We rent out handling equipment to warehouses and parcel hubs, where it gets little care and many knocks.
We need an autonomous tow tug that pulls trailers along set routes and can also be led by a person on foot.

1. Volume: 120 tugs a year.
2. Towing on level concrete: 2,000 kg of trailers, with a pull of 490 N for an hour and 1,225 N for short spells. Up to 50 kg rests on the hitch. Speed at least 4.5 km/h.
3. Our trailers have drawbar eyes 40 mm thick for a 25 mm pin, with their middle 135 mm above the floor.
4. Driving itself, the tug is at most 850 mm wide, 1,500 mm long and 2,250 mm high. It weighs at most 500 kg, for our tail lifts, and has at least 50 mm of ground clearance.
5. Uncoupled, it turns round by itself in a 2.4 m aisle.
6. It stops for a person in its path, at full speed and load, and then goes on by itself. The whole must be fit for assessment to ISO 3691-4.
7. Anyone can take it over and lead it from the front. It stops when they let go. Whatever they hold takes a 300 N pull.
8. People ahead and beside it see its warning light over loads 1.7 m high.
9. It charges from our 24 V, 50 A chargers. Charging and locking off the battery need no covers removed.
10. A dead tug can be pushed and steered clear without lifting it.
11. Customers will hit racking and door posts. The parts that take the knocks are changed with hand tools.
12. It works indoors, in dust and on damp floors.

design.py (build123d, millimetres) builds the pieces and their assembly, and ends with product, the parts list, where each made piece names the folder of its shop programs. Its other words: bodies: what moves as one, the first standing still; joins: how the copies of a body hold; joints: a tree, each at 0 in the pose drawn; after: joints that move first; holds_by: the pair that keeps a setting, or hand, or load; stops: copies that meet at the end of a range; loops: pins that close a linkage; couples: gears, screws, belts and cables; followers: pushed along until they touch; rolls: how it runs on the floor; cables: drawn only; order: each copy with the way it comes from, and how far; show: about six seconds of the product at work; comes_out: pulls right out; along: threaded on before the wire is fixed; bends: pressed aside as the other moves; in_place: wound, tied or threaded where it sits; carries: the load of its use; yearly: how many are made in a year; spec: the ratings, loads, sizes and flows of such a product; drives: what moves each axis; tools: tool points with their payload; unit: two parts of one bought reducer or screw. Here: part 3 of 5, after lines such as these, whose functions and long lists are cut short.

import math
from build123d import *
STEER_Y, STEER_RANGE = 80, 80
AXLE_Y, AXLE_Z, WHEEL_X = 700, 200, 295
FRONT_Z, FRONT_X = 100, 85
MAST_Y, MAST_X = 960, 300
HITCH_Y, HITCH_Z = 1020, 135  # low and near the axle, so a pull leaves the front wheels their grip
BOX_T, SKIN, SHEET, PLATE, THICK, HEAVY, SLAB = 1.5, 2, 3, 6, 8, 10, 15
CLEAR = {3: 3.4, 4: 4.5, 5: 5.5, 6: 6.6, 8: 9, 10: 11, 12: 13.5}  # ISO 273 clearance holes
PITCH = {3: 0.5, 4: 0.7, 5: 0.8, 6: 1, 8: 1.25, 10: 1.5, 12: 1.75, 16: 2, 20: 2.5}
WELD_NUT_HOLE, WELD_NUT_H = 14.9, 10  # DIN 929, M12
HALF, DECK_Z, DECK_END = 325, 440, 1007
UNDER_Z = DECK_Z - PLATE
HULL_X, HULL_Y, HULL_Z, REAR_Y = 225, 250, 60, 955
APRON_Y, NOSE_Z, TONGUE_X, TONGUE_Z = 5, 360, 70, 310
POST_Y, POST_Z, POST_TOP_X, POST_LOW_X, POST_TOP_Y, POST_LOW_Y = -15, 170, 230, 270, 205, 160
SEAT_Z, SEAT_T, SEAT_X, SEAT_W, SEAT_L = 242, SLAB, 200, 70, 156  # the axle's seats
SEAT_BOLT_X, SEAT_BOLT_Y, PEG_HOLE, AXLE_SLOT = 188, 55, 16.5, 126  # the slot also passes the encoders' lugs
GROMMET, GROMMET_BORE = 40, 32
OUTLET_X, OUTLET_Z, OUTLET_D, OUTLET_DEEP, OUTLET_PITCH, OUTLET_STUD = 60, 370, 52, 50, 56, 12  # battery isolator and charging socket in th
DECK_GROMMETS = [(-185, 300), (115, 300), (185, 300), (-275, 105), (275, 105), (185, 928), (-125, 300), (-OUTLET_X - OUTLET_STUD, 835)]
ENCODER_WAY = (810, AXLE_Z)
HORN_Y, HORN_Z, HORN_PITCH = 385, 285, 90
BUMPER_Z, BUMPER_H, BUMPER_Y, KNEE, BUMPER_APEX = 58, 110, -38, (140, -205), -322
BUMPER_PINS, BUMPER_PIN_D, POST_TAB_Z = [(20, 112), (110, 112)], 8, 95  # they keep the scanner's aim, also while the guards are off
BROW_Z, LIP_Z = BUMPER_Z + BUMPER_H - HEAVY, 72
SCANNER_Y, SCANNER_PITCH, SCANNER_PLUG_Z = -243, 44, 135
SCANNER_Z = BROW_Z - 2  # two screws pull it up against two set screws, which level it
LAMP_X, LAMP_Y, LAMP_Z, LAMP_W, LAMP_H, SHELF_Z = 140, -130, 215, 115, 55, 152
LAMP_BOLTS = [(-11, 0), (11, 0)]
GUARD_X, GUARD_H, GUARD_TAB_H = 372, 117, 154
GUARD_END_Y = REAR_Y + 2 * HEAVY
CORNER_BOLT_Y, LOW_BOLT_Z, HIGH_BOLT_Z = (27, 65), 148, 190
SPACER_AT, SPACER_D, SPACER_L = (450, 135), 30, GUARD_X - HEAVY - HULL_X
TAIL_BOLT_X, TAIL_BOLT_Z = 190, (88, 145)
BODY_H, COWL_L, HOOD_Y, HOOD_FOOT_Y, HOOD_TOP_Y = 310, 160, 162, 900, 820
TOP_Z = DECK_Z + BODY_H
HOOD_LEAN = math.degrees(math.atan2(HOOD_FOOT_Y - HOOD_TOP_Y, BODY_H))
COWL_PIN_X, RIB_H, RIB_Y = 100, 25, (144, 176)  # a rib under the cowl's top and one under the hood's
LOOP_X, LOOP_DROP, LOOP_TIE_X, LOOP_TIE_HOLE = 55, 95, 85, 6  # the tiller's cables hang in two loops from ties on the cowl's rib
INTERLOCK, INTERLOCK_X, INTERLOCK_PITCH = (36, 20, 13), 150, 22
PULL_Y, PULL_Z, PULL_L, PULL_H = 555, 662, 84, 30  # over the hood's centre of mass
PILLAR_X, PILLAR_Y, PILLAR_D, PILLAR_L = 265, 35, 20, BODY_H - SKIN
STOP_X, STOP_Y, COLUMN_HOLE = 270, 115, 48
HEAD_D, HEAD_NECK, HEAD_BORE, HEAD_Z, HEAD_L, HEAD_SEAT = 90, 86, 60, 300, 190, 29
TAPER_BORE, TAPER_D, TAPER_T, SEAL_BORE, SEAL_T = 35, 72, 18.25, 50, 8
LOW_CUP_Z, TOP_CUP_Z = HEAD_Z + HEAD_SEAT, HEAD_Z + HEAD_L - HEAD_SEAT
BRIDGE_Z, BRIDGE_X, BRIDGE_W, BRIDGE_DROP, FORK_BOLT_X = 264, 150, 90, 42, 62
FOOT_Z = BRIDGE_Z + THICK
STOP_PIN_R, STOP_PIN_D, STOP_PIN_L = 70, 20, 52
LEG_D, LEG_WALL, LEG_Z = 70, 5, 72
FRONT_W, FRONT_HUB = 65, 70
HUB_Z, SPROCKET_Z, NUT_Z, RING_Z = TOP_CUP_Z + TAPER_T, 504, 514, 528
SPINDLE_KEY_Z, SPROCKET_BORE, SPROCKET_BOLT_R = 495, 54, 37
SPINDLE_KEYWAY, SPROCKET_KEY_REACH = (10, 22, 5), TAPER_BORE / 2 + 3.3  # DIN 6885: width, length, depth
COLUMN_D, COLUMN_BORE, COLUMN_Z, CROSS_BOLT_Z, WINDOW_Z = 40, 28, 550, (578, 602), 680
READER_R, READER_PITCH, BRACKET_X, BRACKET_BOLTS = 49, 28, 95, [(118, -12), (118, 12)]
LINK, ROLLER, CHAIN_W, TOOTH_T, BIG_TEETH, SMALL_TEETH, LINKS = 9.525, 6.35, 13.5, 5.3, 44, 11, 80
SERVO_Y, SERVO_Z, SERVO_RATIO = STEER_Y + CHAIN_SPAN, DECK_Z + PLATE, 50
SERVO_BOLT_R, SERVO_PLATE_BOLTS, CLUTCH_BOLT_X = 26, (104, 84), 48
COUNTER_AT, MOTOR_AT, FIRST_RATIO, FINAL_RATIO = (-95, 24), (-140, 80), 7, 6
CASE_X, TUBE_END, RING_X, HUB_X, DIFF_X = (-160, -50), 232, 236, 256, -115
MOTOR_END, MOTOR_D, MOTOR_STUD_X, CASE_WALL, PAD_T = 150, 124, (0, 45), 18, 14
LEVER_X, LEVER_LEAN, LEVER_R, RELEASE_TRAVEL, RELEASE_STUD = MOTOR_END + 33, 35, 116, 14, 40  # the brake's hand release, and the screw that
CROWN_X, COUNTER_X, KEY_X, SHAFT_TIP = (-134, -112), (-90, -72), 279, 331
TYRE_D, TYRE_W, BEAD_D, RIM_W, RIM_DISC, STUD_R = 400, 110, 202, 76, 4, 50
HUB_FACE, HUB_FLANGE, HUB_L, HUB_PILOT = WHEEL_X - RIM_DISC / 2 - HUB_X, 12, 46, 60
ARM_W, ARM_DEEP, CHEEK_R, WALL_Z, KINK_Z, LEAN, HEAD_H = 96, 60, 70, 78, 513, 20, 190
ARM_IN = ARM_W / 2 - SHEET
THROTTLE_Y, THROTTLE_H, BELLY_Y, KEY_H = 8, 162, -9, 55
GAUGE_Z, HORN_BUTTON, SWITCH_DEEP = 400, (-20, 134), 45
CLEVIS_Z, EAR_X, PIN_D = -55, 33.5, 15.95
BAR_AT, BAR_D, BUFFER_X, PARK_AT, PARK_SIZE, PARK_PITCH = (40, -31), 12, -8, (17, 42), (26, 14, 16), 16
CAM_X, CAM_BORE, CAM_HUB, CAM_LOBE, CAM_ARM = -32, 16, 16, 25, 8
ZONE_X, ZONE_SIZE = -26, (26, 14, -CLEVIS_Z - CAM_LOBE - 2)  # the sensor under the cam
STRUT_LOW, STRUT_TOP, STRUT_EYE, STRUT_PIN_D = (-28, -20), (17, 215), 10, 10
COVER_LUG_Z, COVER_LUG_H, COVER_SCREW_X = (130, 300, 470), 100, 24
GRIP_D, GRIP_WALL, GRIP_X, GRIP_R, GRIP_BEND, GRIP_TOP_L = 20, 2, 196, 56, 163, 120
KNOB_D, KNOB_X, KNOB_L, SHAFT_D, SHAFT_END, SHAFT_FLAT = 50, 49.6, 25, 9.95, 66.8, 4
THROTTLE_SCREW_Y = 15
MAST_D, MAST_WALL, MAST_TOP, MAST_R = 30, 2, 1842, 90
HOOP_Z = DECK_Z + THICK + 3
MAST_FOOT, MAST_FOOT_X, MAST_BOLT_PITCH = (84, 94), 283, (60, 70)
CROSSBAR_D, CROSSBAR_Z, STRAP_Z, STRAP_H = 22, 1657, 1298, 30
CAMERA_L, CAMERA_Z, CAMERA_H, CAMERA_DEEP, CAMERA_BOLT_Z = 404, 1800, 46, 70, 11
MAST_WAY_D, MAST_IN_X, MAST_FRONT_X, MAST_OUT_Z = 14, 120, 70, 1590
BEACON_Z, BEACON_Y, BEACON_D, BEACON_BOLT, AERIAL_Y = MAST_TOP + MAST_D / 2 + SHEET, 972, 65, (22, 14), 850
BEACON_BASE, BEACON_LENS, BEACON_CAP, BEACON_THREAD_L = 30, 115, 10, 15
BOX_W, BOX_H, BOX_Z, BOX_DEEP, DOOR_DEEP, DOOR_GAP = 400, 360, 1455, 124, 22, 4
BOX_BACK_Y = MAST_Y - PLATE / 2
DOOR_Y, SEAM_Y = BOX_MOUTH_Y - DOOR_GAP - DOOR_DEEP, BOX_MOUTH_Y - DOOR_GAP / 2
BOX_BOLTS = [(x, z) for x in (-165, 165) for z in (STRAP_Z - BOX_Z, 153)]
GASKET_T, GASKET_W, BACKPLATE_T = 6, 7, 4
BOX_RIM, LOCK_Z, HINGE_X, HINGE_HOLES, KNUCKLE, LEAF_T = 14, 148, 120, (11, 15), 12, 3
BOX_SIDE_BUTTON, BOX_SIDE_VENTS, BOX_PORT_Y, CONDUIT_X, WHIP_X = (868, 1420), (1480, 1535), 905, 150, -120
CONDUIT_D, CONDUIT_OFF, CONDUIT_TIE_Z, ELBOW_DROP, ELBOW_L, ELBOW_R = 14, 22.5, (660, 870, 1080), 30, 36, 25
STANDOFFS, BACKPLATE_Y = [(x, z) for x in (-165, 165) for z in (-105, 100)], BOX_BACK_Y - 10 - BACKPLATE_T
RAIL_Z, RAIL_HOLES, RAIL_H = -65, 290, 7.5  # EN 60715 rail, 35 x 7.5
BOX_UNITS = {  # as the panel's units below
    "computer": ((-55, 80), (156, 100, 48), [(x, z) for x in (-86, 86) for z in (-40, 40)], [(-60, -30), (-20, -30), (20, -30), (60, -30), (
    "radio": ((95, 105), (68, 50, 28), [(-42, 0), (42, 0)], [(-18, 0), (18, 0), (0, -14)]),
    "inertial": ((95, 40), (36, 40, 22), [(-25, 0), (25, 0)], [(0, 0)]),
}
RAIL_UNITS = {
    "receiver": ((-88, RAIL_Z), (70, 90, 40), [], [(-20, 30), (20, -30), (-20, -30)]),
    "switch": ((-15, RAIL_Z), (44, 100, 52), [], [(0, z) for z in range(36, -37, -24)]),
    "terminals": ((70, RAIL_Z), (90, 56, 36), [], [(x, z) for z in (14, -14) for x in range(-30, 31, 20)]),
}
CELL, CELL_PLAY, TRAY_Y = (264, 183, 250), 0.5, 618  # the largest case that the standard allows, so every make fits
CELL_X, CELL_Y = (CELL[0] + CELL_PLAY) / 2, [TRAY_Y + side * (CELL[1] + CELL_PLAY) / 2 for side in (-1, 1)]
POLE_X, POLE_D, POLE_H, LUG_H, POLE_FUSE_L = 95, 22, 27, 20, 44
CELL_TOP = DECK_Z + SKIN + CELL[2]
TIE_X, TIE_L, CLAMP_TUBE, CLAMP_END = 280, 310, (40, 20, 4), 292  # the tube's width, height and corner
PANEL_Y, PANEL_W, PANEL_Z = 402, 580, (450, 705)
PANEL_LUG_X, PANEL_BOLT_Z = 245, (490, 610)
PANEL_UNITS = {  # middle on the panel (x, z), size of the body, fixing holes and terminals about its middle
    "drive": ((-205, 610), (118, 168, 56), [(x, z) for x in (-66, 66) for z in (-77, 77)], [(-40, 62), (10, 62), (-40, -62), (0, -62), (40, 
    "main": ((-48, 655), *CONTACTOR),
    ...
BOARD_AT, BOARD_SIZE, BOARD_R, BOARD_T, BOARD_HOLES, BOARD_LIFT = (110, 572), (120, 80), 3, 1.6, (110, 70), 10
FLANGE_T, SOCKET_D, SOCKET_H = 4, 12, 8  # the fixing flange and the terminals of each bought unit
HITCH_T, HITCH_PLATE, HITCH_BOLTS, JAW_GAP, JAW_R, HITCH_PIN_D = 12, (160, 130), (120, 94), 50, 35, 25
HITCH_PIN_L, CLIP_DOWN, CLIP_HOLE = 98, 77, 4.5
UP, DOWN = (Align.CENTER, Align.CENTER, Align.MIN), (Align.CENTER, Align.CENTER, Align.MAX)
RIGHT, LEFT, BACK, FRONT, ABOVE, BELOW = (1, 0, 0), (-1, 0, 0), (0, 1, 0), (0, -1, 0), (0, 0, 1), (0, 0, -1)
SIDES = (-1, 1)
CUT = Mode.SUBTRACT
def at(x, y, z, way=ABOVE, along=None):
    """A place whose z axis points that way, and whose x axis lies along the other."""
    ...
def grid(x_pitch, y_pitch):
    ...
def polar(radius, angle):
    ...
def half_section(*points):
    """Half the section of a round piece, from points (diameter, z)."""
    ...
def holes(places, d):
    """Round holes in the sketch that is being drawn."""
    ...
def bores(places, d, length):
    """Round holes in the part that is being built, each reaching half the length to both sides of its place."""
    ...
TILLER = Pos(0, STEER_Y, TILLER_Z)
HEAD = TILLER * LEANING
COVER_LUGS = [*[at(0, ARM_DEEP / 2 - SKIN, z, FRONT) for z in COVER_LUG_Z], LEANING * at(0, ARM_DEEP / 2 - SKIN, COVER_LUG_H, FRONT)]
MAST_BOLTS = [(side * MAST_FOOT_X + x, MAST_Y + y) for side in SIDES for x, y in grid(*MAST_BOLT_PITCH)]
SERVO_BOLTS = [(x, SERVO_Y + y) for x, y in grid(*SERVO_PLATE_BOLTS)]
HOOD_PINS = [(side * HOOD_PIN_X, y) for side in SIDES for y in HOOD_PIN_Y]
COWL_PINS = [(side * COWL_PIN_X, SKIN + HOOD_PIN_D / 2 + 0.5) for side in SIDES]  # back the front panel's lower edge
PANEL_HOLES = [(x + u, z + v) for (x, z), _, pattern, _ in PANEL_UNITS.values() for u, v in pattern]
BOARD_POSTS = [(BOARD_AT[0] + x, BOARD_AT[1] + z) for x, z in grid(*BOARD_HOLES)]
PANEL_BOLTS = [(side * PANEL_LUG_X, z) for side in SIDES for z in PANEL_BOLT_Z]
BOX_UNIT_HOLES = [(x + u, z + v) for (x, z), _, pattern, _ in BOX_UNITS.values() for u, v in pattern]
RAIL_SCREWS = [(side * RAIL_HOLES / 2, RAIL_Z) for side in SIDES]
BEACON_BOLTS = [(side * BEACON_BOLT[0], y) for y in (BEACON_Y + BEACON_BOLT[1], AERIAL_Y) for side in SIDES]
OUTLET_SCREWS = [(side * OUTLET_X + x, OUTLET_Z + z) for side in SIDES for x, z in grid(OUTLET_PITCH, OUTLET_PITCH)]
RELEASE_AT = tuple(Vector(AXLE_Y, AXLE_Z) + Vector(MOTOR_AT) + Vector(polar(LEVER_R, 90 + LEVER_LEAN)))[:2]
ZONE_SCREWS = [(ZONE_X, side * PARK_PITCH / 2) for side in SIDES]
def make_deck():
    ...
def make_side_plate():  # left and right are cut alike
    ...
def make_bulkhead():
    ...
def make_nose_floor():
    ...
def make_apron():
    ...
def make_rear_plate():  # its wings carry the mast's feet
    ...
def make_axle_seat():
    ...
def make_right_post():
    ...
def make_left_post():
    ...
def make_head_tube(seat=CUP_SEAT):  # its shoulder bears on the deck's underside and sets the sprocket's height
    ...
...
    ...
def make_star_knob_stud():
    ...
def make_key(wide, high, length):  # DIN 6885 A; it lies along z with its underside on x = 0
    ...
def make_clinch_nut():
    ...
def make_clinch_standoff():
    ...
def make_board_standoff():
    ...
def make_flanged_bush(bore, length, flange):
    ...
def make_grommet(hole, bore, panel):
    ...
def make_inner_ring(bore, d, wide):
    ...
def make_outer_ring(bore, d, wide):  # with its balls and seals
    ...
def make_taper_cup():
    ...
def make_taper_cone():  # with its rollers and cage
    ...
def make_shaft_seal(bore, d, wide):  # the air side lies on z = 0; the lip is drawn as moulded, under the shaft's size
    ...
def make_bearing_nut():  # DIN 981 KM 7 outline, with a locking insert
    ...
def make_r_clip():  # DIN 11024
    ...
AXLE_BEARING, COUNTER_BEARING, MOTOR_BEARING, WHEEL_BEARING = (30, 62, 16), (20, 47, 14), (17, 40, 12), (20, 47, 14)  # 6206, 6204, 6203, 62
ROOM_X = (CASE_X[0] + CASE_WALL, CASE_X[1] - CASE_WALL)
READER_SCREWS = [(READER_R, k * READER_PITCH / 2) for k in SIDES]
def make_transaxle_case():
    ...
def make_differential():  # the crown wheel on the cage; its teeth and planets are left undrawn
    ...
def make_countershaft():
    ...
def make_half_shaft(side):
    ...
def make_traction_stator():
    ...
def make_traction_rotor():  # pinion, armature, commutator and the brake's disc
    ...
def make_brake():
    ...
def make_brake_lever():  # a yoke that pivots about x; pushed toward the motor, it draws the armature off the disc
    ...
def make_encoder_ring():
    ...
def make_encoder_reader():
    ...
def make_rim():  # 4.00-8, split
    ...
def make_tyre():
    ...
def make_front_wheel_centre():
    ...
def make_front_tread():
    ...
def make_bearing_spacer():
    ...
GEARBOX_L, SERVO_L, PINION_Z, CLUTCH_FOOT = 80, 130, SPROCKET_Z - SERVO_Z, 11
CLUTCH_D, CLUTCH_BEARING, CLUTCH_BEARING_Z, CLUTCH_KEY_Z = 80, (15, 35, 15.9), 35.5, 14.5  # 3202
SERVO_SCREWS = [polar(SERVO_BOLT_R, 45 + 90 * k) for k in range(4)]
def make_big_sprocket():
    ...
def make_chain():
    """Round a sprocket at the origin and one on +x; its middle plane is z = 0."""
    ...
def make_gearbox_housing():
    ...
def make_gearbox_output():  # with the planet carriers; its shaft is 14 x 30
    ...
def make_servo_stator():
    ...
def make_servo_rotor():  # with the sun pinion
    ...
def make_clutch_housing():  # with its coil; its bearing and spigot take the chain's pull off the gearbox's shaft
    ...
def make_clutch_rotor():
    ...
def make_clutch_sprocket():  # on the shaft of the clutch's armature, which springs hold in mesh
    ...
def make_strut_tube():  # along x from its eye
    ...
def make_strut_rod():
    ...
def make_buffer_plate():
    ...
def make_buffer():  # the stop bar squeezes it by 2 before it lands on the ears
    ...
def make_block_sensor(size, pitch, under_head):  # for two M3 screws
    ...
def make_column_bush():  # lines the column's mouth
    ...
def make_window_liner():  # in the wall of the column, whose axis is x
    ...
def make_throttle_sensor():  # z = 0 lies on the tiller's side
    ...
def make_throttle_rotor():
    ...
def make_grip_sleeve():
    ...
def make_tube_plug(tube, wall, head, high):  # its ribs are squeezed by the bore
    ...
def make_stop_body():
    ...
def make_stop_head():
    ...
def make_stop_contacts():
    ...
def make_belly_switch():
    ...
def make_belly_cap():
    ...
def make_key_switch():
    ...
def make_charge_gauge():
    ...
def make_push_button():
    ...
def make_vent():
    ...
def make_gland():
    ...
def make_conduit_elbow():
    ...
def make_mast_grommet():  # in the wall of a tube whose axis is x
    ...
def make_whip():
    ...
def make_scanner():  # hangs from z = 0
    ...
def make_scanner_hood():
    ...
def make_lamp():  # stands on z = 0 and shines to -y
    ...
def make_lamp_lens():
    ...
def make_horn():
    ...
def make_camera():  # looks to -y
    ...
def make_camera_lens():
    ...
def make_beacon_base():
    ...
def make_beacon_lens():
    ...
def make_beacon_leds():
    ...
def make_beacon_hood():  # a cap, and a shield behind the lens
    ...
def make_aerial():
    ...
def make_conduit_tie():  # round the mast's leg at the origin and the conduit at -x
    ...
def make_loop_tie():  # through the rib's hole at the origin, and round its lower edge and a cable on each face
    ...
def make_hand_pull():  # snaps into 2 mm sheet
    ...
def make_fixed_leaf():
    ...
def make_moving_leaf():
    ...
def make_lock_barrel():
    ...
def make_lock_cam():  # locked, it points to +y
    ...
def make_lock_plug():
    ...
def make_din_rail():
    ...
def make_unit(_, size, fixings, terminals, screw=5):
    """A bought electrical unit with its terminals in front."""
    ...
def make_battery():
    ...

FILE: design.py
def make_pole_boot():  # stands on the battery's lid, with the cable's way along x
    with BuildPart() as boot:
        revolve(half_section((0, 0), (POLE_D + 6, 0), (POLE_D + 6, POLE_H + 3, 3), (0, POLE_H + 3)))
        with Locations(at(0, 0, LUG_H, RIGHT)):
            Cylinder(7.5, 20, align=UP)
            Cylinder(5.3, 20, align=UP, mode=CUT)
        Cylinder(0.98 * POLE_D / 2, POLE_H, align=UP, mode=CUT)  # it is stretched onto the pole
    return boot.part


def make_pole_fuse():  # in its cover, with its outlet along x
    with BuildPart() as fuse:
        with BuildSketch():
            with Locations((POLE_FUSE_L / 2 - 8, 0)):
                RectangleRounded(POLE_FUSE_L + 16, 32, 4)
        extrude(amount=POLE_H + 3)
        Cylinder(POLE_D / 2, POLE_H, align=UP, mode=CUT)
    return fuse.part


def outlet(terminals):
    """The body of a unit that is screwed onto the rear plate from outside, with its terminals inside."""
    with BuildPart() as body:
        with BuildSketch():
            RectangleRounded(OUTLET_PITCH + 14, OUTLET_PITCH + 14, 7)
            holes(grid(OUTLET_PITCH, OUTLET_PITCH), CLEAR[5])
        extrude(amount=FLANGE_T)
        revolve(half_section((0, -OUTLET_DEEP), (OUTLET_D, -OUTLET_DEEP, 1), (OUTLET_D, 14, 1), (0, 14)))
        with Locations(*[(x, y, -OUTLET_DEEP) for x, y in terminals]):
            Cylinder(SOCKET_D / 2, SOCKET_H, align=DOWN)
    return body.part


def make_isolator():
    with BuildPart() as isolator:
        add(outlet(grid(2 * OUTLET_STUD, 2 * OUTLET_STUD)))
        revolve(half_section((0, 14), (44, 14), (44, 20, 2), (0, 20)))
        with BuildSketch(Plane.XY.offset(20)):
            SlotOverall(56, 14, rotation=90)  # its handle
        extrude(amount=18)
        fillet(isolator.faces().sort_by(Axis.Z)[-1].edges(), 3)
        bores([at(0, 18, 30, RIGHT)], 7, 20)  # takes a padlock
    return isolator.part


def make_charging_socket():
    with BuildPart() as socket:
        add(outlet([(-OUTLET_STUD, -OUTLET_STUD), (-OUTLET_STUD, OUTLET_STUD), (OUTLET_STUD, 0)]))
        bores([(0, 0, 14)], 42, 70)
        with Locations(*[(side * 11, 0, -21) for side in SIDES]):
            Cylinder(3, 24, align=UP)
        with Locations((0, 12, -21)):
            Cylinder(1.5, 18, align=UP)  # the pilot contact
    return socket.part


def make_socket_cap():
    with BuildPart() as cap:
        revolve(half_section((0, 6), (41, 6), (42.4, 8), (42.4, 14), (OUTLET_D + 4, 14), (OUTLET_D + 4, 18, 2), (0, 18)))
    return cap.part


# ======== Frames and places
AXLE = at(0, AXLE_Y, AXLE_Z, RIGHT)
MOTOR, COUNTER = AXLE * Pos(*MOTOR_AT), AXLE * Pos(*COUNTER_AT)
STEER, SERVO = Pos(0, STEER_Y, 0), Pos(0, SERVO_Y, SERVO_Z)
PANEL, BOX, DOOR = at(0, PANEL_Y, 0, FRONT), at(0, BOX_BACK_Y, BOX_Z, FRONT), at(0, DOOR_Y, BOX_Z, BACK)
BACKPLATE, BOARD = at(0, BACKPLATE_Y, BOX_Z, FRONT), PANEL * Pos(*BOARD_AT, BOARD_LIFT)
BOX_X, BOX_UNDER, CLEVIS = BOX_W / 2, BOX_Z - BOX_H / 2, TILLER * Pos(0, 0, CLEVIS_Z)
STRUT_WAY = (Vector(0, *STRUT_TOP) - Vector(0, *STRUT_LOW)).normalized()
ELBOW_WAY = Vector(MAST_X - CONDUIT_OFF - CONDUIT_X, MAST_Y - BOX_PORT_Y).normalized()
HOOD_IN = Vector(FRONT).rotate(Axis.X, HOOD_LEAN)
LOCK, PIN_Z = at(0, DOOR_Y, BOX_Z + LOCK_Z, FRONT), HITCH_Z + JAW_GAP / 2 + HITCH_T
HINGES = [at(side * HINGE_X, SEAM_Y, BOX_UNDER, BELOW) for side in SIDES]
STOPS = [Pos(side * STOP_X, STOP_Y, TOP_Z) for side in SIDES]
LAMPS = [Pos(side * LAMP_X, LAMP_Y, SHELF_Z + PLATE) for side in SIDES]
BELLY, KEY, GAUGE = HEAD * Pos(0, BELLY_Y, HEAD_H), HEAD * at(ARM_W / 2, 0, KEY_H, RIGHT), TILLER * at(0, ARM_DEEP / 2, GAUGE_Z, BACK)
THROTTLE, HOOTER = HEAD * at(ARM_IN, THROTTLE_Y, THROTTLE_H, LEFT), HEAD * at(HORN_BUTTON[0], ARM_DEEP / 2, HORN_BUTTON[1], BACK)
LEVER, RELEASE = MOTOR * Pos(0, 0, LEVER_X) * Rot(0, 0, LEVER_LEAN), at(HULL_X, *RELEASE_AT, RIGHT)
ISOLATOR, CHARGING = [at(side * OUTLET_X, REAR_Y + HEAVY, OUTLET_Z, BACK) for side in SIDES]
INNER_POLE, OUTER_POLE = CELL_X - POLE_X, CELL_X + POLE_X
BOOTS = [*[at(side * OUTER_POLE, y, CELL_TOP, ABOVE, toward) for side in SIDES for y, toward in zip(CELL_Y, (BACK, FRONT))],
         *[at(side * INNER_POLE, CELL_Y[0], CELL_TOP, ABOVE, (-side, 0, 0)) for side in SIDES], at(-INNER_POLE, CELL_Y[1], CELL_TOP, ABOVE, BACK)]
RESET, WHIP = at(BOX_X, *BOX_SIDE_BUTTON, RIGHT), Pos(WHIP_X, BOX_PORT_Y, BOX_Z + BOX_H / 2)
GLAND, VENTS = at(BOX_X, BOX_PORT_Y, MAST_OUT_Z, RIGHT), [at(BOX_X, BOX_PORT_Y, z, RIGHT) for z in BOX_SIDE_VENTS]
ELBOW = at(CONDUIT_X, BOX_PORT_Y, BOX_UNDER, BELOW, ELBOW_WAY)
GRIPS = [HEAD * Rot(0, 0, turn) for turn in (180, 0)]


def sideways(x, *places, inward=False):
    """Places (y, z) at x to the left and then to the right, pointing out of the tug or into it."""
    return [at(side * x, y, z, (-side if inward else side, 0, 0)) for side in SIDES for y, z in places]


def behind(place, deep):
    """The place of a nut or a screw on the far face of what lies under this one."""
    return place * Location((0, 0, -deep), (180, 0, 0))


WHEELS, FRONT_WHEELS = sideways(HUB_X, (AXLE_Y, AXLE_Z)), sideways(FRONT_X, (STEER_Y, FRONT_Z))
RINGS = sideways(RING_X, (AXLE_Y, AXLE_Z))
STUDS = [wheel * Pos(*polar(STUD_R, 45 + 90 * k), HUB_FACE + RIM_DISC) for wheel in WHEELS for k in range(4)]
AXLE_BEARINGS = [AXLE * Pos(0, 0, x) for x in (10 - TUBE_END, ROOM_X[0] - AXLE_BEARING[2], ROOM_X[1], TUBE_END - 10 - AXLE_BEARING[2])]
COUNTER_BEARINGS = [COUNTER * Pos(0, 0, x) for x in (ROOM_X[0] - COUNTER_BEARING[2], ROOM_X[1])]
MOTOR_BEARINGS = [MOTOR * Pos(0, 0, x) for x in (CASE_X[1] + 4, MOTOR_END - 4 - MOTOR_BEARING[2])]
WHEEL_BEARINGS = [wheel * Pos(0, 0, z) for wheel in FRONT_WHEELS for z in (-FRONT_HUB / 2, FRONT_HUB / 2 - WHEEL_BEARING[2])]
TAPERS = [STEER * at(0, 0, LOW_CUP_Z, BELOW), STEER * Pos(0, 0, TOP_CUP_Z)]
READER = STEER * Pos(0, 0, RING_Z)
CORNER_BOLTS = sideways(HALF + HEAVY, *[(y, z) for y in CORNER_BOLT_Y for z in (LOW_BOLT_Z, HIGH_BOLT_Z)])
TAIL_BOLTS = [at(side * TAIL_BOLT_X, GUARD_END_Y, z, BACK) for side in SIDES for z in TAIL_BOLT_Z]
HITCH_BOLT_PLACES = [at(x, REAR_Y + HEAVY + HITCH_T, HITCH_Z + z, BACK) for x, z in grid(*HITCH_BOLTS)]
FORK_BOLTS = [STEER * Pos(side * FORK_BOLT_X, 0, FOOT_Z + HEAVY) for side in SIDES]
FOOT_BOLTS = [Pos(x, y, DECK_Z + THICK) for x, y in MAST_BOLTS]
HINGE_SCREWS = [hinge * Pos(k * HINGE_HOLES[1], side * HINGE_HOLES[0], LEAF_T) for side in SIDES for hinge in HINGES for k in SIDES]
RIBS = [at(0, y + SHEET, TOP_Z - SKIN - RIB_H / 2, FRONT) for y in RIB_Y]
INTERLOCKS = [behind(RIBS[0] * Pos(INTERLOCK_X, 0), 0), RIBS[1] * Pos(INTERLOCK_X, 0, SHEET)]

if __name__ == "__main__":
    side_plate, axle_seat, edge_rib, panel_lug, hood_pin = make_side_plate(), make_axle_seat(), make_edge_rib(), make_panel_lug(), make_hood_pin()
    bumper_nose, guard_spacer, hitch_jaw, cowl_pillar, wheel_hub = make_bumper_nose(), make_guard_spacer(), make_hitch_jaw(), make_cowl_pillar(), make_wheel_hub()
    clevis_ear, cover_lug, grip, knob = make_clevis_ear(), make_cover_lug(), make_grip(), make_throttle_knob()
    short_spacer, long_spacer = make_short_strut_spacer(), make_long_strut_spacer()
    box_frame, box_tab, mast_foot, mast_socket, camera_tab = make_box_frame(), make_box_tab(), make_mast_foot(), make_mast_socket(), make_camera_tab()
    rim, tyre, ring, reader, battery = make_rim(), make_tyre(), make_encoder_ring(), make_encoder_reader(), make_battery()
    m12_long, m12_bolt, m12_short = make_flange_bolt(12, 40), make_flange_bolt(12, 35), make_flange_bolt(12, 30)
    m12_nut, m8_nut, panel_nut = make_flange_nut(12), make_flange_nut(8), make_panel_nut(22)
    m3_screw, m4_screw, m5_screw = make_cap_screw(3, 16), make_button_screw(4, 8), make_cap_screw(5, 12)
    assembly = Compound(children=[
        # Chassis
        Pos(0, 0, UNDER_Z) * make_deck(),  # Deck-1
        *[Pos(x, 0, 0) * side_plate for x in (-HULL_X, HULL_X - PLATE)],  # Side plate
        Pos(0, HULL_Y + SLAB, HULL_Z) * make_bulkhead(),  # Bulkhead-1
        Pos(0, 0, NOSE_Z) * make_nose_floor(),  # Nose floor-1
        Pos(0, APRON_Y + PLATE, TONGUE_Z) * make_apron(),  # Apron-1
        Pos(0, REAR_Y + HEAVY, 0) * make_rear_plate(),  # Rear plate-1
        *[at(side * SEAT_X, AXLE_Y, SEAT_Z, ABOVE, (side, 0, 0)) * axle_seat for side in SIDES],  # Axle seat
        Location() * make_left_post(),  # Left post-1
        Location() * make_right_post(),  # Right post-1
        STEER * Pos(0, 0, HEAD_Z) * make_head_tube(),  # Head tube-1
        Pos(0, 0, TONGUE_Z) * make_stop_plate(),  # Stop plate-1
        *[Pos(side * PANEL_LUG_X, PANEL_Y + HEAVY + PLATE, DECK_Z) * panel_lug for side in SIDES],  # Panel lug
        *[Pos(x, y, DECK_Z) * hood_pin for x, y in HOOD_PINS + COWL_PINS],  # Hood pin
        Pos(0, TRAY_Y, DECK_Z) * make_battery_tray(),  # Battery tray-1
        *[place * make_grommet(GROMMET, GROMMET_BORE, PLATE) for place in sideways(HULL_X, ENCODER_WAY) + [Pos(x, y, DECK_Z) for x, y in DECK_GROMMETS]],  # Grommet
        at(HULL_X - PLATE, HORN_Y, HORN_Z, LEFT) * make_horn(),  # Horn-1
        *[at(HULL_X, HORN_Y, HORN_Z + k * HORN_PITCH / 2, RIGHT) * make_flange_bolt(8, 16) for k in SIDES],  # Horn bolt
        # Bumper, guards and hitch
        Pos(0, 0, BUMPER_Z) * make_bumper_bar(),  # Bumper bar-1
        *[Pos(0, KNEE[1], z) * bumper_nose for z in (LIP_Z, BROW_Z)],  # Bumper nose
        Pos(0, 0, SHELF_Z) * make_lamp_shelf(),  # Lamp shelf-1
        *[place * make_spring_pin(BUMPER_PIN_D, PLATE + HEAVY) for place in sideways(HALF, *BUMPER_PINS, inward=True)],  # Bumper pin
        Pos(0, SCANNER_Y, SCANNER_Z) * make_scanner(),  # Scanner-1
        Pos(0, SCANNER_Y, SCANNER_Z) * make_scanner_hood(),  # Scanner hood-1
        *[Pos(0, SCANNER_Y + k * SCANNER_PITCH / 2, BROW_Z + HEAVY) * make_rod(5, 12) for k in SIDES],  # Levelling screw
        *[Pos(side * SCANNER_PITCH / 2, SCANNER_Y, BROW_Z + HEAVY) * make_button_screw(5, 20) for side in SIDES],  # Scanner screw
        *[place * make_lamp() for place in LAMPS],  # Lamp
        *[place * make_lamp_lens() for place in LAMPS],  # Lamp lens
        *[behind(place * Pos(x, y), PLATE) * make_flange_bolt(6, 16) for place in LAMPS for x, y in LAMP_BOLTS],  # Lamp bolt
        Pos(0, 0, BUMPER_Z) * make_left_guard(),  # Left guard-1
        Pos(0, 0, BUMPER_Z) * make_right_guard(),  # Right guard-1
        *[place * guard_spacer for place in sideways(HULL_X, SPACER_AT)],  # Guard spacer
        *[place * m12_short for place in sideways(HULL_X - PLATE, SPACER_AT, inward=True) + sideways(GUARD_X, SPACER_AT)],  # Spacer bolt
        *[place * m12_long for place in CORNER_BOLTS[0::2]],  # Corner bolt
        *[place * m12_short for place in CORNER_BOLTS[1::2]],  # Guard bolt
        *[behind(place, HEAVY + PLATE + HEAVY * (place.position.Z < POST_Z)) * m12_nut for place in CORNER_BOLTS],  # Corner nut
        *[place * m12_bolt for place in TAIL_BOLTS],  # Tail bolt
        *[place * m12_long for place in HITCH_BOLT_PLACES],  # Hitch bolt
        *[behind(place, place.position.Y - REAR_Y) * m12_nut for place in TAIL_BOLTS + HITCH_BOLT_PLACES],  # Tail nut

        at(0, REAR_Y + HEAVY, HITCH_Z, BACK) * make_hitch_plate(),  # Hitch plate-1
        *[Pos(0, HITCH_Y, z - HITCH_T) * hitch_jaw for z in (HITCH_Z - JAW_GAP / 2, PIN_Z)],  # Hitch jaw
        Pos(0, HITCH_Y, PIN_Z) * make_hitch_pin(),  # Hitch pin-1
        Pos(0, HITCH_Y, PIN_Z - CLIP_DOWN) * make_r_clip(),  # Hitch clip-1
        # Traction
        AXLE * make_transaxle_case(),  # Transaxle case-1
        AXLE * make_differential(),  # Differential-1
        COUNTER * make_countershaft(),  # Countershaft-1
        at(0, AXLE_Y, AXLE_Z, LEFT) * make_half_shaft(-1),  # Left half shaft-1
        AXLE * make_half_shaft(1),  # Right half shaft-1
        MOTOR * make_traction_stator(),  # Traction stator-1
        MOTOR * make_traction_rotor(),  # Traction rotor-1
        MOTOR * Pos(0, 0, MOTOR_END) * make_brake(),  # Parking brake-1
        LEVER * make_brake_lever(),  # Brake lever-1
        RELEASE * Pos(0, 0, RELEASE_TRAVEL) * make_star_knob(),  # Release knob-1
        RELEASE * Pos(0, 0, RELEASE_TRAVEL) * make_star_knob_stud(),  # Release screw-1
        behind(RELEASE, PLATE) * make_weld_nut(),  # Release nut-1
        behind(RELEASE, PLATE + WELD_NUT_H) * make_thin_nut(),  # Release stop nut-1
        *[place * make_inner_ring(*AXLE_BEARING) for place in AXLE_BEARINGS],  # Axle bearing inner ring
        *[place * make_outer_ring(*AXLE_BEARING) for place in AXLE_BEARINGS],  # Axle bearing outer ring
        *[place * make_inner_ring(*COUNTER_BEARING) for place in COUNTER_BEARINGS],  # Countershaft bearing inner ring
        *[place * make_outer_ring(*COUNTER_BEARING) for place in COUNTER_BEARINGS],  # Countershaft bearing outer ring
        *[place * make_inner_ring(*MOTOR_BEARING) for place in MOTOR_BEARINGS],  # Motor bearing inner ring
        *[place * make_outer_ring(*MOTOR_BEARING) for place in MOTOR_BEARINGS],  # Motor bearing outer ring
        *[place * make_shaft_seal(30, 62, 7) for place in sideways(TUBE_END - 1, (AXLE_Y, AXLE_Z), inward=True)],  # Axle seal
        *[at(side * SEAT_BOLT_X, AXLE_Y + k * SEAT_BOLT_Y, SEAT_Z - PAD_T, BELOW) * m12_short for side in SIDES for k in SIDES],  # Axle bolt
        *[place * ring for place in RINGS + [READER]],  # Encoder ring
        *[place * at(-21, 0, 14, LEFT) * make_rod(4, 6) for place in RINGS + [READER]],  # Ring set screw
        *[place * reader for place in RINGS + [READER]],  # Encoder reader
        *[place * Pos(x, y, 10) * m3_screw for place in RINGS + [READER] for x, y in READER_SCREWS],  # Reader screw
        *[place * Pos(8.5, 0, KEY_X - HUB_X) * make_key(8, 7, 40) for place in WHEELS],  # Hub key
        *[place * wheel_hub for place in WHEELS],  # Wheel hub
        *[behind(place, RIM_DISC + HUB_FLANGE) * m12_short for place in STUDS],  # Wheel stud
        *[place * Pos(0, 0, HUB_L) * make_washer(*WASHER[20]) for place in WHEELS],  # Hub washer
        *[place * Pos(0, 0, HUB_L + WASHER[20][2]) * make_lock_nut(20) for place in WHEELS],  # Hub nut
        *[place * rim for place in sideways(WHEEL_X, (AXLE_Y, AXLE_Z))],  # Rim
        *[place * tyre for place in sideways(WHEEL_X, (AXLE_Y, AXLE_Z))],  # Tyre
        *[place * m12_nut for place in STUDS],  # Wheel nut
        # Steering
        *[place * make_taper_cup() for place in TAPERS],  # Head bearing outer ring
        *[place * make_taper_cone() for place in TAPERS],  # Head bearing inner ring
        *[STEER * place * make_shaft_seal(SEAL_BORE, TAPER_D, SEAL_T) for place in (at(0, 0, HEAD_Z + 1), at(0, 0, HEAD_Z + HEAD_L - 1, BELOW))],  # Head seal
        STEER * Pos(0, 0, BRIDGE_Z) * make_spindle(),  # Spindle-1
        STEER * Pos(0, 0, FOOT_Z) * make_spindle_foot(),  # Spindle foot-1
        STEER * Pos(0, STOP_PIN_R, FOOT_Z) * make_stop_pin(),  # Stop pin-1
        STEER * Pos(TAPER_BORE / 2 - SPINDLE_KEYWAY[2], 0, SPINDLE_KEY_Z) * make_key(10, 8, 22),  # Spindle key-1
        STEER * Pos(0, 0, HUB_Z) * make_sprocket_hub(),  # Sprocket hub-1
        STEER * Pos(0, 0, SPROCKET_Z) * make_big_sprocket(),  # Steering sprocket-1
        *[STEER * Pos(*polar(SPROCKET_BOLT_R, 45 + 90 * k), SPROCKET_Z + TOOTH_T) * make_cap_screw(6, 16) for k in range(4)],  # Sprocket screw
        STEER * Pos(0, 0, NUT_Z) * make_bearing_nut(),  # Spindle nut-1
        STEER * Pos(0, 0, DECK_Z) * make_encoder_bracket(),  # Encoder bracket-1
        *[STEER * Pos(x, y, DECK_Z + SHEET) * make_flange_bolt(6, 12) for x, y in BRACKET_BOLTS],  # Bracket bolt
        STEER * Pos(0, 0, BRIDGE_Z) * make_fork_bridge(),  # Fork bridge-1
        STEER * Pos(0, 0, LEG_Z) * make_fork_leg(),  # Fork leg-1
        STEER * Pos(0, 0, LEG_Z) * make_tube_plug(LEG_D, LEG_WALL, LEG_D, 4),  # Leg plug-1
        at(0, STEER_Y, FRONT_Z, RIGHT) * make_front_axle(),  # Front axle-1
        *[place * m12_bolt for place in FORK_BOLTS],  # Fork bolt
        *[behind(place, HEAVY + THICK) * make_weld_nut() for place in FORK_BOLTS],  # Fork nut
        *[place * make_front_wheel_centre() for place in FRONT_WHEELS],  # Front wheel centre
        *[place * make_front_tread() for place in FRONT_WHEELS],  # Front wheel tread
        *[place * make_inner_ring(*WHEEL_BEARING) for place in WHEEL_BEARINGS],  # Wheel bearing inner ring
        *[place * make_outer_ring(*WHEEL_BEARING) for place in WHEEL_BEARINGS],  # Wheel bearing outer ring
        *[place * Pos(0, 0, WHEEL_BEARING[2] - FRONT_HUB / 2) * make_bearing_spacer() for place in FRONT_WHEELS],  # Wheel bearing spacer
        *[place * Pos(0, 0, FRONT_HUB / 2) * make_washer(*WASHER[16]) for place in FRONT_WHEELS],  # Front axle washer
        *[place * Pos(0, 0, FRONT_HUB / 2 + WASHER[16][2]) * make_lock_nut(16) for place in FRONT_WHEELS],  # Front axle nut
        Pos(0, SERVO_Y, DECK_Z) * make_motor_plate(),  # Motor plate-1
        *[Pos(x, y, SERVO_Z) * make_flange_bolt(6, 12) for x, y in SERVO_BOLTS],  # Motor plate bolt
        Pos(0, SERVO_Y, DECK_Z) * make_gearbox_housing(),  # Steering gearbox housing-1
        Pos(0, SERVO_Y, DECK_Z) * make_gearbox_output(),  # Steering gearbox output-1
        Pos(0, SERVO_Y, DECK_Z) * make_servo_stator(),  # Steering stator-1
        Pos(0, SERVO_Y, DECK_Z) * make_servo_rotor(),  # Steering rotor-1
        *[SERVO * Pos(*place) * make_cap_screw(5, 16) for place in SERVO_SCREWS + [(side * CLUTCH_BOLT_X, 0, CLUTCH_FOOT) for side in SIDES]],  # Steering drive screw
        SERVO * Pos(4, 0, CLUTCH_KEY_Z) * make_key(5, 5, 25),  # Clutch key-1
        SERVO * make_clutch_housing(),  # Clutch housing-1
        SERVO * make_clutch_rotor(),  # Clutch rotor-1
        SERVO * make_clutch_sprocket(),  # Clutch sprocket-1
        SERVO * Pos(0, 0, CLUTCH_BEARING_Z) * make_inner_ring(*CLUTCH_BEARING),  # Clutch bearing inner ring-1
        SERVO * Pos(0, 0, CLUTCH_BEARING_Z) * make_outer_ring(*CLUTCH_BEARING),  # Clutch bearing outer ring-1
        at(0, STEER_Y, SPROCKET_Z + TOOTH_T / 2, ABOVE, BACK) * make_chain(),  # Steering chain-1
        # Column and tiller
        STEER * Pos(0, 0, COLUMN_Z) * make_column(),  # Column-1
        CLEVIS * make_column_bush(),  # Column bush-1
        at(0, STEER_Y, WINDOW_Z, BACK, ABOVE) * make_window_liner(),  # Window liner-1
        *[STEER * at(0, COLUMN_D / 2, z, BACK) * make_hex_bolt(8, 30) for z in CROSS_BOLT_Z],  # Column bolt
        CLEVIS * Pos(0, 0, -THICK) * make_clevis_base(),  # Clevis base-1
        *[TILLER * Pos(x, 0, 0) * clevis_ear for x in (-EAR_X - HEAVY, EAR_X)],  # Clevis ear
        *[TILLER * place * make_flanged_bush(16, 12, 24) for place in sideways(EAR_X + HEAVY, (0, 0))],  # Hinge bush
        CLEVIS * Pos(BUFFER_X, BAR_AT[0]) * make_buffer_plate(),  # Buffer plate-1
        CLEVIS * Pos(BUFFER_X, BAR_AT[0]) * make_buffer(),  # Buffer-1
        CLEVIS * Pos(*PARK_AT) * make_block_sensor(PARK_SIZE, PARK_PITCH, 10),  # Parked sensor-1
        *[CLEVIS * Pos(PARK_AT[0] + side * PARK_PITCH / 2, PARK_AT[1], 10) * m3_screw for side in SIDES],  # Parked sensor screw
        CLEVIS * at(ZONE_X, 0, 0, ABOVE, BACK) * make_block_sensor(ZONE_SIZE, PARK_PITCH, 10),  # Zone sensor-1
        *[CLEVIS * Pos(x, y, 10) * m3_screw for x, y in ZONE_SCREWS],  # Zone sensor screw
        TILLER * Pos(CAM_X, 0, 0) * make_zone_cam(),  # Zone cam-1
        TILLER * Pos(CAM_X + HEAVY / 2, 0, PIN_D / 2 + 8) * make_rod(5, 8),  # Cam set screw-1
        TILLER * at(-40, *STRUT_LOW, RIGHT) * make_dowel(STRUT_PIN_D, 80),  # Strut pin-1
        *[TILLER * place * short_spacer for place in sideways(EAR_X, STRUT_LOW, inward=True)],  # Short strut spacer
        TILLER * at(0, *STRUT_LOW, RIGHT, STRUT_WAY) * make_strut_rod(),  # Gas spring rod-1
        TILLER * at(0, *STRUT_TOP, RIGHT, -STRUT_WAY) * make_strut_tube(),  # Gas spring tube-1
        *[TILLER * place * long_spacer for place in sideways(ARM_IN, STRUT_TOP, inward=True)],  # Long strut spacer
        TILLER * at(-ARM_IN, *STRUT_TOP, RIGHT) * make_strut_top_pin(),  # Strut top pin-1
        *[TILLER * place * make_button_screw(6, 16) for place in sideways(ARM_W / 2, STRUT_TOP)],  # Strut screw
        TILLER * Pos(-ARM_W / 2, 0, 0) * make_left_tiller_side(),  # Left tiller side-1
        TILLER * Pos(ARM_IN, 0, 0) * make_right_tiller_side(),  # Right tiller side-1
        TILLER * make_tiller_front(),  # Tiller front-1
        TILLER * make_tiller_back(),  # Tiller back-1
        *[TILLER * place * cover_lug for place in COVER_LUGS],  # Cover lug
        *[TILLER * behind(place * Pos(side * COVER_SCREW_X, 0), SKIN) * make_button_screw(5, 10) for place in COVER_LUGS for side in SIDES],  # Cover screw
        *[place * grip for place in GRIPS],  # Grip
        *[place * at(*GRIP_END, -GRIP_WAY, BACK) * make_grip_sleeve() for place in GRIPS],  # Grip sleeve
        *[place * at(*GRIP_END, -GRIP_WAY, BACK) * make_tube_plug(GRIP_D, GRIP_WALL, 22, 6) for place in GRIPS],  # Grip plug
        TILLER * at(-ARM_IN, 0, 0, RIGHT) * make_hinge_pin(),  # Hinge pin-1
        *[TILLER * place * make_button_screw(8, 20) for place in sideways(ARM_W / 2, (0, 0))],  # Hinge pin screw
        TILLER * at(-ARM_IN, *BAR_AT, RIGHT) * make_stop_bar(),  # Stop bar-1
        *[TILLER * place * make_button_screw(6, 16) for place in sideways(ARM_W / 2, BAR_AT)],  # Stop bar screw
        *[HEAD * place * make_flanged_bush(10, 7, 18) for place in sideways(ARM_W / 2, (THROTTLE_Y, THROTTLE_H))],  # Throttle bush
        THROTTLE * make_throttle_sensor(),  # Throttle sensor-1
        THROTTLE * make_throttle_rotor(),  # Throttle sensor rotor-1
        *[behind(THROTTLE * Pos(side * THROTTLE_SCREW_Y, 0), SHEET) * make_button_screw(4, 12) for side in SIDES],  # Throttle sensor screw
        HEAD * at(-SHAFT_END, THROTTLE_Y, THROTTLE_H, RIGHT) * make_throttle_shaft(),  # Throttle shaft-1
        *[HEAD * place * knob for place in sideways(KNOB_X, (THROTTLE_Y, THROTTLE_H))],  # Throttle knob
        *[HEAD * place * make_button_screw(4, 16) for place in sideways(KNOB_X + KNOB_L - 3, (THROTTLE_Y, THROTTLE_H))],  # Knob screw
        BELLY * make_belly_switch(),  # Reversing switch-1
        BELLY * make_belly_cap(),  # Reversing switch cap-1
        KEY * make_key_switch(),  # Key switch-1
        GAUGE * make_charge_gauge(),  # Charge gauge-1
        HOOTER * make_push_button(),  # Horn button-1
        *[behind(place, t) * panel_nut for place, t in ((BELLY, SKIN), (KEY, SHEET), (GAUGE, SKIN), (STOPS[0], SKIN), (STOPS[1], SKIN), (RESET, BOX_T), (HOOTER, SKIN))],  # Switch nut
        # Body
        at(0, 0, DECK_Z + BODY_H / 2, BACK, LEFT) * make_cowl(),  # Cowl-1
        *[Pos(side * PILLAR_X, PILLAR_Y, DECK_Z) * cowl_pillar for side in SIDES],  # Cowl pillar
        *[at(side * PILLAR_X, PILLAR_Y, z, way) * make_flange_bolt(10, 20) for z, way in ((UNDER_Z, BELOW), (TOP_Z, ABOVE)) for side in SIDES],  # Pillar bolt
        STEER * Pos(0, 0, TOP_Z) * make_grommet(COLUMN_HOLE, COLUMN_D + 1, SKIN),  # Column grommet-1
        *[place * make_stop_body() for place in STOPS],  # Stop button body
        *[place * make_stop_head() for place in STOPS],  # Stop button head
        *[place * make_stop_contacts() for place in STOPS],  # Stop button contacts
        Pos(0, 0, DECK_Z) * make_hood(),  # Hood-1
        at(0, (HOOD_FOOT_Y + HOOD_TOP_Y) / 2, DECK_Z + BODY_H / 2, HOOD_IN) * make_hood_back(),  # Hood back-1
        *[place * edge_rib for place in RIBS],  # Edge rib
        *[Pos(side * LOOP_TIE_X, RIB_Y[0] + SHEET / 2, TOP_Z - SKIN - RIB_H / 2) * make_loop_tie() for side in SIDES],  # Loop tie
        INTERLOCKS[0] * make_block_sensor(INTERLOCK, INTERLOCK_PITCH, 9),  # Hood switch-1
        INTERLOCKS[1] * make_block_sensor(INTERLOCK, INTERLOCK_PITCH, 9),  # Hood magnet-1
        *[place * Pos(side * INTERLOCK_PITCH / 2, 0, 9) * make_cap_screw(3, 12) for place in INTERLOCKS for side in SIDES],  # Hood switch screw
        *[place * make_hand_pull() for place in sideways(HALF, (PULL_Y, PULL_Z))],  # Hand pull
        # Batteries and power panel
        *[Pos(side * CELL_X, y, DECK_Z + SKIN) * battery for side in SIDES for y in CELL_Y],  # Battery
        *[place * make_pole_boot() for place in BOOTS],  # Pole boot
        at(INNER_POLE, CELL_Y[1], CELL_TOP, ABOVE, BACK) * make_pole_fuse(),  # Pole fuse-1
        ISOLATOR * make_isolator(),  # Battery disconnect-1
        CHARGING * make_charging_socket(),  # Charging socket-1
        CHARGING * make_socket_cap(),  # Socket cap-1
        *[at(x, REAR_Y + HEAVY + FLANGE_T, z, BACK) * m5_screw for x, z in OUTLET_SCREWS],  # Outlet screw
        Pos(0, TRAY_Y, CELL_TOP + CLAMP_TUBE[1] / 2) * make_battery_clamp(),  # Battery clamp-1
        *[Pos(side * TIE_X, TRAY_Y, UNDER_Z - 14 + TIE_L) * make_rod(8, TIE_L) for side in SIDES],  # Tie rod
        *[at(side * TIE_X, TRAY_Y, z, way) * m8_nut for z, way in ((DECK_Z, ABOVE), (UNDER_Z, BELOW), (CELL_TOP + CLAMP_TUBE[1], ABOVE)) for side in SIDES],  # Tie rod nut
        Pos(0, PANEL_Y + HEAVY, 0) * make_heat_plate(),  # Heat plate-1
        *[at(x, PANEL_Y + HEAVY + PLATE, z, BACK) * make_washer(*WASHER[8]) for x, z in PANEL_BOLTS],  # Panel washer
        *[at(x, PANEL_Y + HEAVY + PLATE + WASHER[8][2], z, BACK) * make_hex_bolt(8, 16) for x, z in PANEL_BOLTS],  # Panel bolt
        PANEL * Pos(*PANEL_UNITS["drive"][0]) * make_unit(*PANEL_UNITS["drive"]),  # Traction controller-1
        *[PANEL * Pos(*PANEL_UNITS[unit][0]) * make_unit(*PANEL_UNITS[unit]) for unit in ("main", "second")],  # Main contactor
        PANEL * Pos(*PANEL_UNITS["fuse"][0]) * make_unit(*PANEL_UNITS["fuse"]),  # Fuse holder-1
        PANEL * Pos(*PANEL_UNITS["minus"][0]) * make_unit(*PANEL_UNITS["minus"]),  # Negative bar-1
        PANEL * Pos(*PANEL_UNITS["safety"][0]) * make_unit(*PANEL_UNITS["safety"]),  # Safety controller-1
        PANEL * Pos(*PANEL_UNITS["servo"][0]) * make_unit(*PANEL_UNITS["servo"]),  # Steering controller-1
        PANEL * Pos(*PANEL_UNITS["converter"][0]) * make_unit(*PANEL_UNITS["converter"]),  # Converter-1
        PANEL * Pos(*PANEL_UNITS["junction"][0]) * make_unit(*PANEL_UNITS["junction"]),  # Junction box-1
        *[PANEL * Pos(x, z, FLANGE_T) * m5_screw for x, z in PANEL_HOLES],  # Panel unit screw
        *[PANEL * Pos(x, z) * make_board_standoff() for x, z in BOARD_POSTS],  # Board standoff
        BOARD * make_output_board(),  # Output board-1
        *[PANEL * Pos(x, z, BOARD_LIFT + BOARD_T) * make_cap_screw(3, 6) for x, z in BOARD_POSTS],  # Board screw
        # Mast
        Pos(0, MAST_Y, HOOP_Z) * make_hoop(),  # Hoop-1
        Pos(0, MAST_Y, CROSSBAR_Z) * make_crossbar(),  # Crossbar-1
        *[place * make_mast_grommet() for place in (at(MAST_IN_X, MAST_Y, MAST_TOP, BELOW), at(MAST_X, MAST_Y, MAST_OUT_Z, LEFT, ABOVE), at(MAST_FRONT_X, MAST_Y, MAST_TOP, FRONT))],  # Mast grommet
        at(0, MAST_Y + PLATE / 2, STRAP_Z, FRONT) * make_mast_strap(),  # Mast strap-1
        *[BOX * Pos(x, z, -PLATE) * box_tab for x, z in BOX_BOLTS if z > 0],  # Box tab
        *[at(side * MAST_FOOT_X, MAST_Y, DECK_Z, ABOVE, (side, 0, 0)) * mast_foot for side in SIDES],  # Mast foot
        *[Pos(side * MAST_X, MAST_Y, DECK_Z + THICK) * mast_socket for side in SIDES],  # Mast socket
        *[place * make_flange_bolt(8, 25) for place in FOOT_BOLTS],  # Mast bolt
        *[behind(place, THICK + PLATE) * m8_nut for place in FOOT_BOLTS],  # Mast nut
        *[at(x, MAST_Y, CAMERA_Z, RIGHT) * camera_tab for x in (-CAMERA_L / 2 - SHEET, CAMERA_L / 2)],  # Camera tab
        Pos(0, MAST_Y, CAMERA_Z) * make_camera(),  # Camera-1
        *[at(side * 150, MAST_Y - CAMERA_DEEP / 2, CAMERA_Z, BACK) * make_camera_lens() for side in SIDES],  # Camera lens
        *[place * make_button_screw(6, 12) for place in sideways(CAMERA_L / 2 + SHEET, *[(MAST_Y, CAMERA_Z + k * CAMERA_BOLT_Z) for k in SIDES])],  # Camera screw
        Pos(0, MAST_Y, BEACON_Z - SHEET) * make_beacon_plate(),  # Beacon plate-1
        Pos(0, BEACON_Y, BEACON_Z) * make_beacon_base(),  # Beacon base-1
        Pos(0, BEACON_Y, BEACON_Z + BEACON_BASE) * make_beacon_leds(),  # Beacon LED-1
        Pos(0, BEACON_Y, BEACON_Z + BEACON_BASE) * make_beacon_lens(),  # Beacon lens-1
        Pos(0, BEACON_Y, BEACON_Z + BEACON_BASE) * make_beacon_hood(),  # Beacon hood-1
        Pos(0, AERIAL_Y, BEACON_Z) * make_aerial(),  # Aerial-1
        *[at(x, y, BEACON_Z - SHEET, BELOW) * make_cap_screw(5, 16) for x, y in BEACON_BOLTS],  # Beacon screw
        *[Pos(MAST_X, MAST_Y, z) * make_conduit_tie() for z in CONDUIT_TIE_Z],  # Conduit tie
        # Control box
        BOX * make_box(),  # Box-1
        *[BOX * Pos(0, 0, z) * box_frame for z in (BOX_DEEP - SHEET, BOX_DEEP + DOOR_GAP)],  # Box frame
        BOX * Pos(0, 0, BOX_DEEP) * make_door_gasket(),  # Door gasket-1
        *[BOX * Pos(x, z, BOX_T) * make_washer(6.7, 11, 1) for x, z in BOX_BOLTS],  # Box washer
        *[BOX * Pos(x, z, BOX_T + 1) * make_button_screw(6, 10) for x, z in BOX_BOLTS],  # Box screw
        *[BOX * Pos(x, z) * make_clinch_standoff() for x, z in STANDOFFS],  # Box standoff
        BACKPLATE * Pos(0, 0, -BACKPLATE_T) * make_backplate(),  # Backplate-1
        *[BACKPLATE * Pos(x, z) * make_button_screw(5, 10) for x, z in STANDOFFS],  # Backplate screw
        BACKPLATE * Pos(*BOX_UNITS["computer"][0]) * make_unit(*BOX_UNITS["computer"], 4),  # Computer-1
        BACKPLATE * Pos(*BOX_UNITS["radio"][0]) * make_unit(*BOX_UNITS["radio"], 4),  # Radio-1
        BACKPLATE * Pos(*BOX_UNITS["inertial"][0]) * make_unit(*BOX_UNITS["inertial"], 4),  # Inertial sensor-1
        BACKPLATE * Pos(0, RAIL_Z) * make_din_rail(),  # Rail-1
        *[BACKPLATE * Pos(x, z, t) * m4_screw for places, t in ((BOX_UNIT_HOLES, FLANGE_T), (RAIL_SCREWS, 1)) for x, z in places],  # Box unit screw
        BACKPLATE * Pos(*RAIL_UNITS["receiver"][0]) * make_unit(*RAIL_UNITS["receiver"]),  # Positioning receiver-1
        BACKPLATE * Pos(*RAIL_UNITS["switch"][0]) * make_unit(*RAIL_UNITS["switch"]),  # Network hub-1
        BACKPLATE * Pos(*RAIL_UNITS["terminals"][0]) * make_unit(*RAIL_UNITS["terminals"]),  # Terminal block-1
        RESET * make_push_button(),  # Reset button-1
        *[place * make_vent() for place in VENTS],  # Vent
        GLAND * make_gland(),  # Gland-1
        WHIP * make_whip(),  # Whip aerial-1
        *[behind(place, BOX_T) * make_panel_nut(12) for place in (*VENTS, WHIP)],  # Fitting nut
        behind(GLAND, BOX_T) * make_panel_nut(16),  # Gland nut-1

        ELBOW * make_conduit_elbow(),  # Conduit elbow-1
        behind(ELBOW, BOX_T) * make_panel_nut(20),  # Elbow nut-1
        DOOR * make_door(),  # Door-1
        *[place * make_fixed_leaf() for place in HINGES],  # Hinge fixed leaf
        *[place * make_moving_leaf() for place in HINGES],  # Hinge moving leaf
        *[place * m4_screw for place in HINGE_SCREWS],  # Hinge screw
        *[behind(place, LEAF_T + BOX_T) * make_clinch_nut() for place in HINGE_SCREWS],  # Hinge nut
        LOCK * make_lock_barrel(),  # Lock barrel-1
        LOCK * make_lock_plug(),  # Lock plug-1
        LOCK * make_lock_cam(),  # Lock cam-1
        behind(LOCK, BOX_T) * make_panel_nut(19),  # Lock nut-1
    ])


# ======== What the product is made of
BLACK, YELLOW, GREY, ZINC = "#222326 paint", "#f0b000 paint", "#dcdcd4 paint", "zinc steel"
S235, S355, DC01, FREE = "mild steel S235", "structural steel S355", "steel DC01", "free-cutting steel 11SMnPb30"
TRANSAXLE = "transaxle gearbox 42:1 with differential, 24 V 1 kW motor of 2800 rpm and 8 N m spring brake with hand release and its switch"
GEARMOTOR = "planetary gearbox 50:1 with 24 V 150 W motor of 2000 rpm"
CLUTCH = "housed spring-engaged tooth clutch, released by 24 V 15 W or by a latching hand lever with its switch, 40 N m, bore 14, with sprocket 06B-1 of 11 teeth"
FRONT_WHEEL = "wheel 200 x 65, bore 20, two 6204 bearings, cast iron, 600 kg"
REAR_WHEEL = "wheel 4.00-8, foam-filled, on a split rim with 4 holes on 100"
ENCODER = "magnetic encoder ring and reader 63, bore 30, absolute 18 bit, 24 V, CANopen"
STRUT = "gas spring with eyes 10/22, stroke 80, length 245, 1000 N, oil-damped to 20 mm/s over its whole extension"
STOP_BUTTON = "emergency stop button 22 mm, low 40 mm head, 2 NC"
BEACON = "amber LED beacon 24 V 5 W"
CHARGE_SOCKET = "panel charging socket 24 V 50 A with pilot contact and dust cap"
STAR_KNOB = "star knob 63, M12x40 stud, DIN 6336"
TORQUE_HINGE = "torque hinge 50 x 38, 3 N m, 2 screws a leaf"
HALL_THROTTLE = "Hall throttle sensor 24 V, +-30 degrees, spring-centred, with two contacts that open at centre, CAN node and button input"


def made(material, finish, *names):
    return {name: {"folder": name.lower().replace(" ", "_"), "material": material, "finish": finish} for name in names}


def bought(what, material, finish, grams, *threads, **more):
    return {"bought": what, "material": material, "finish": finish, "grams": grams, **({"threads": list(threads)} if threads else {}), **more}


def thread(d, start, end, male=False, pitch=None):
    """Its ends are points, or heights on the z axis."""
    start, end = [list(p) if isinstance(p, tuple) else [0, 0, p] for p in (start, end)]
    return {"male": male, "d": d, "pitch": pitch or PITCH[d], "from": start, "to": end}


def tapped(d, places, start, end):
    return [thread(d, (x, y, start), (x, y, end)) for x, y in places]


def barrel(d, deep, pitch=1.5):
    return thread(d, 0, -deep, True, pitch)
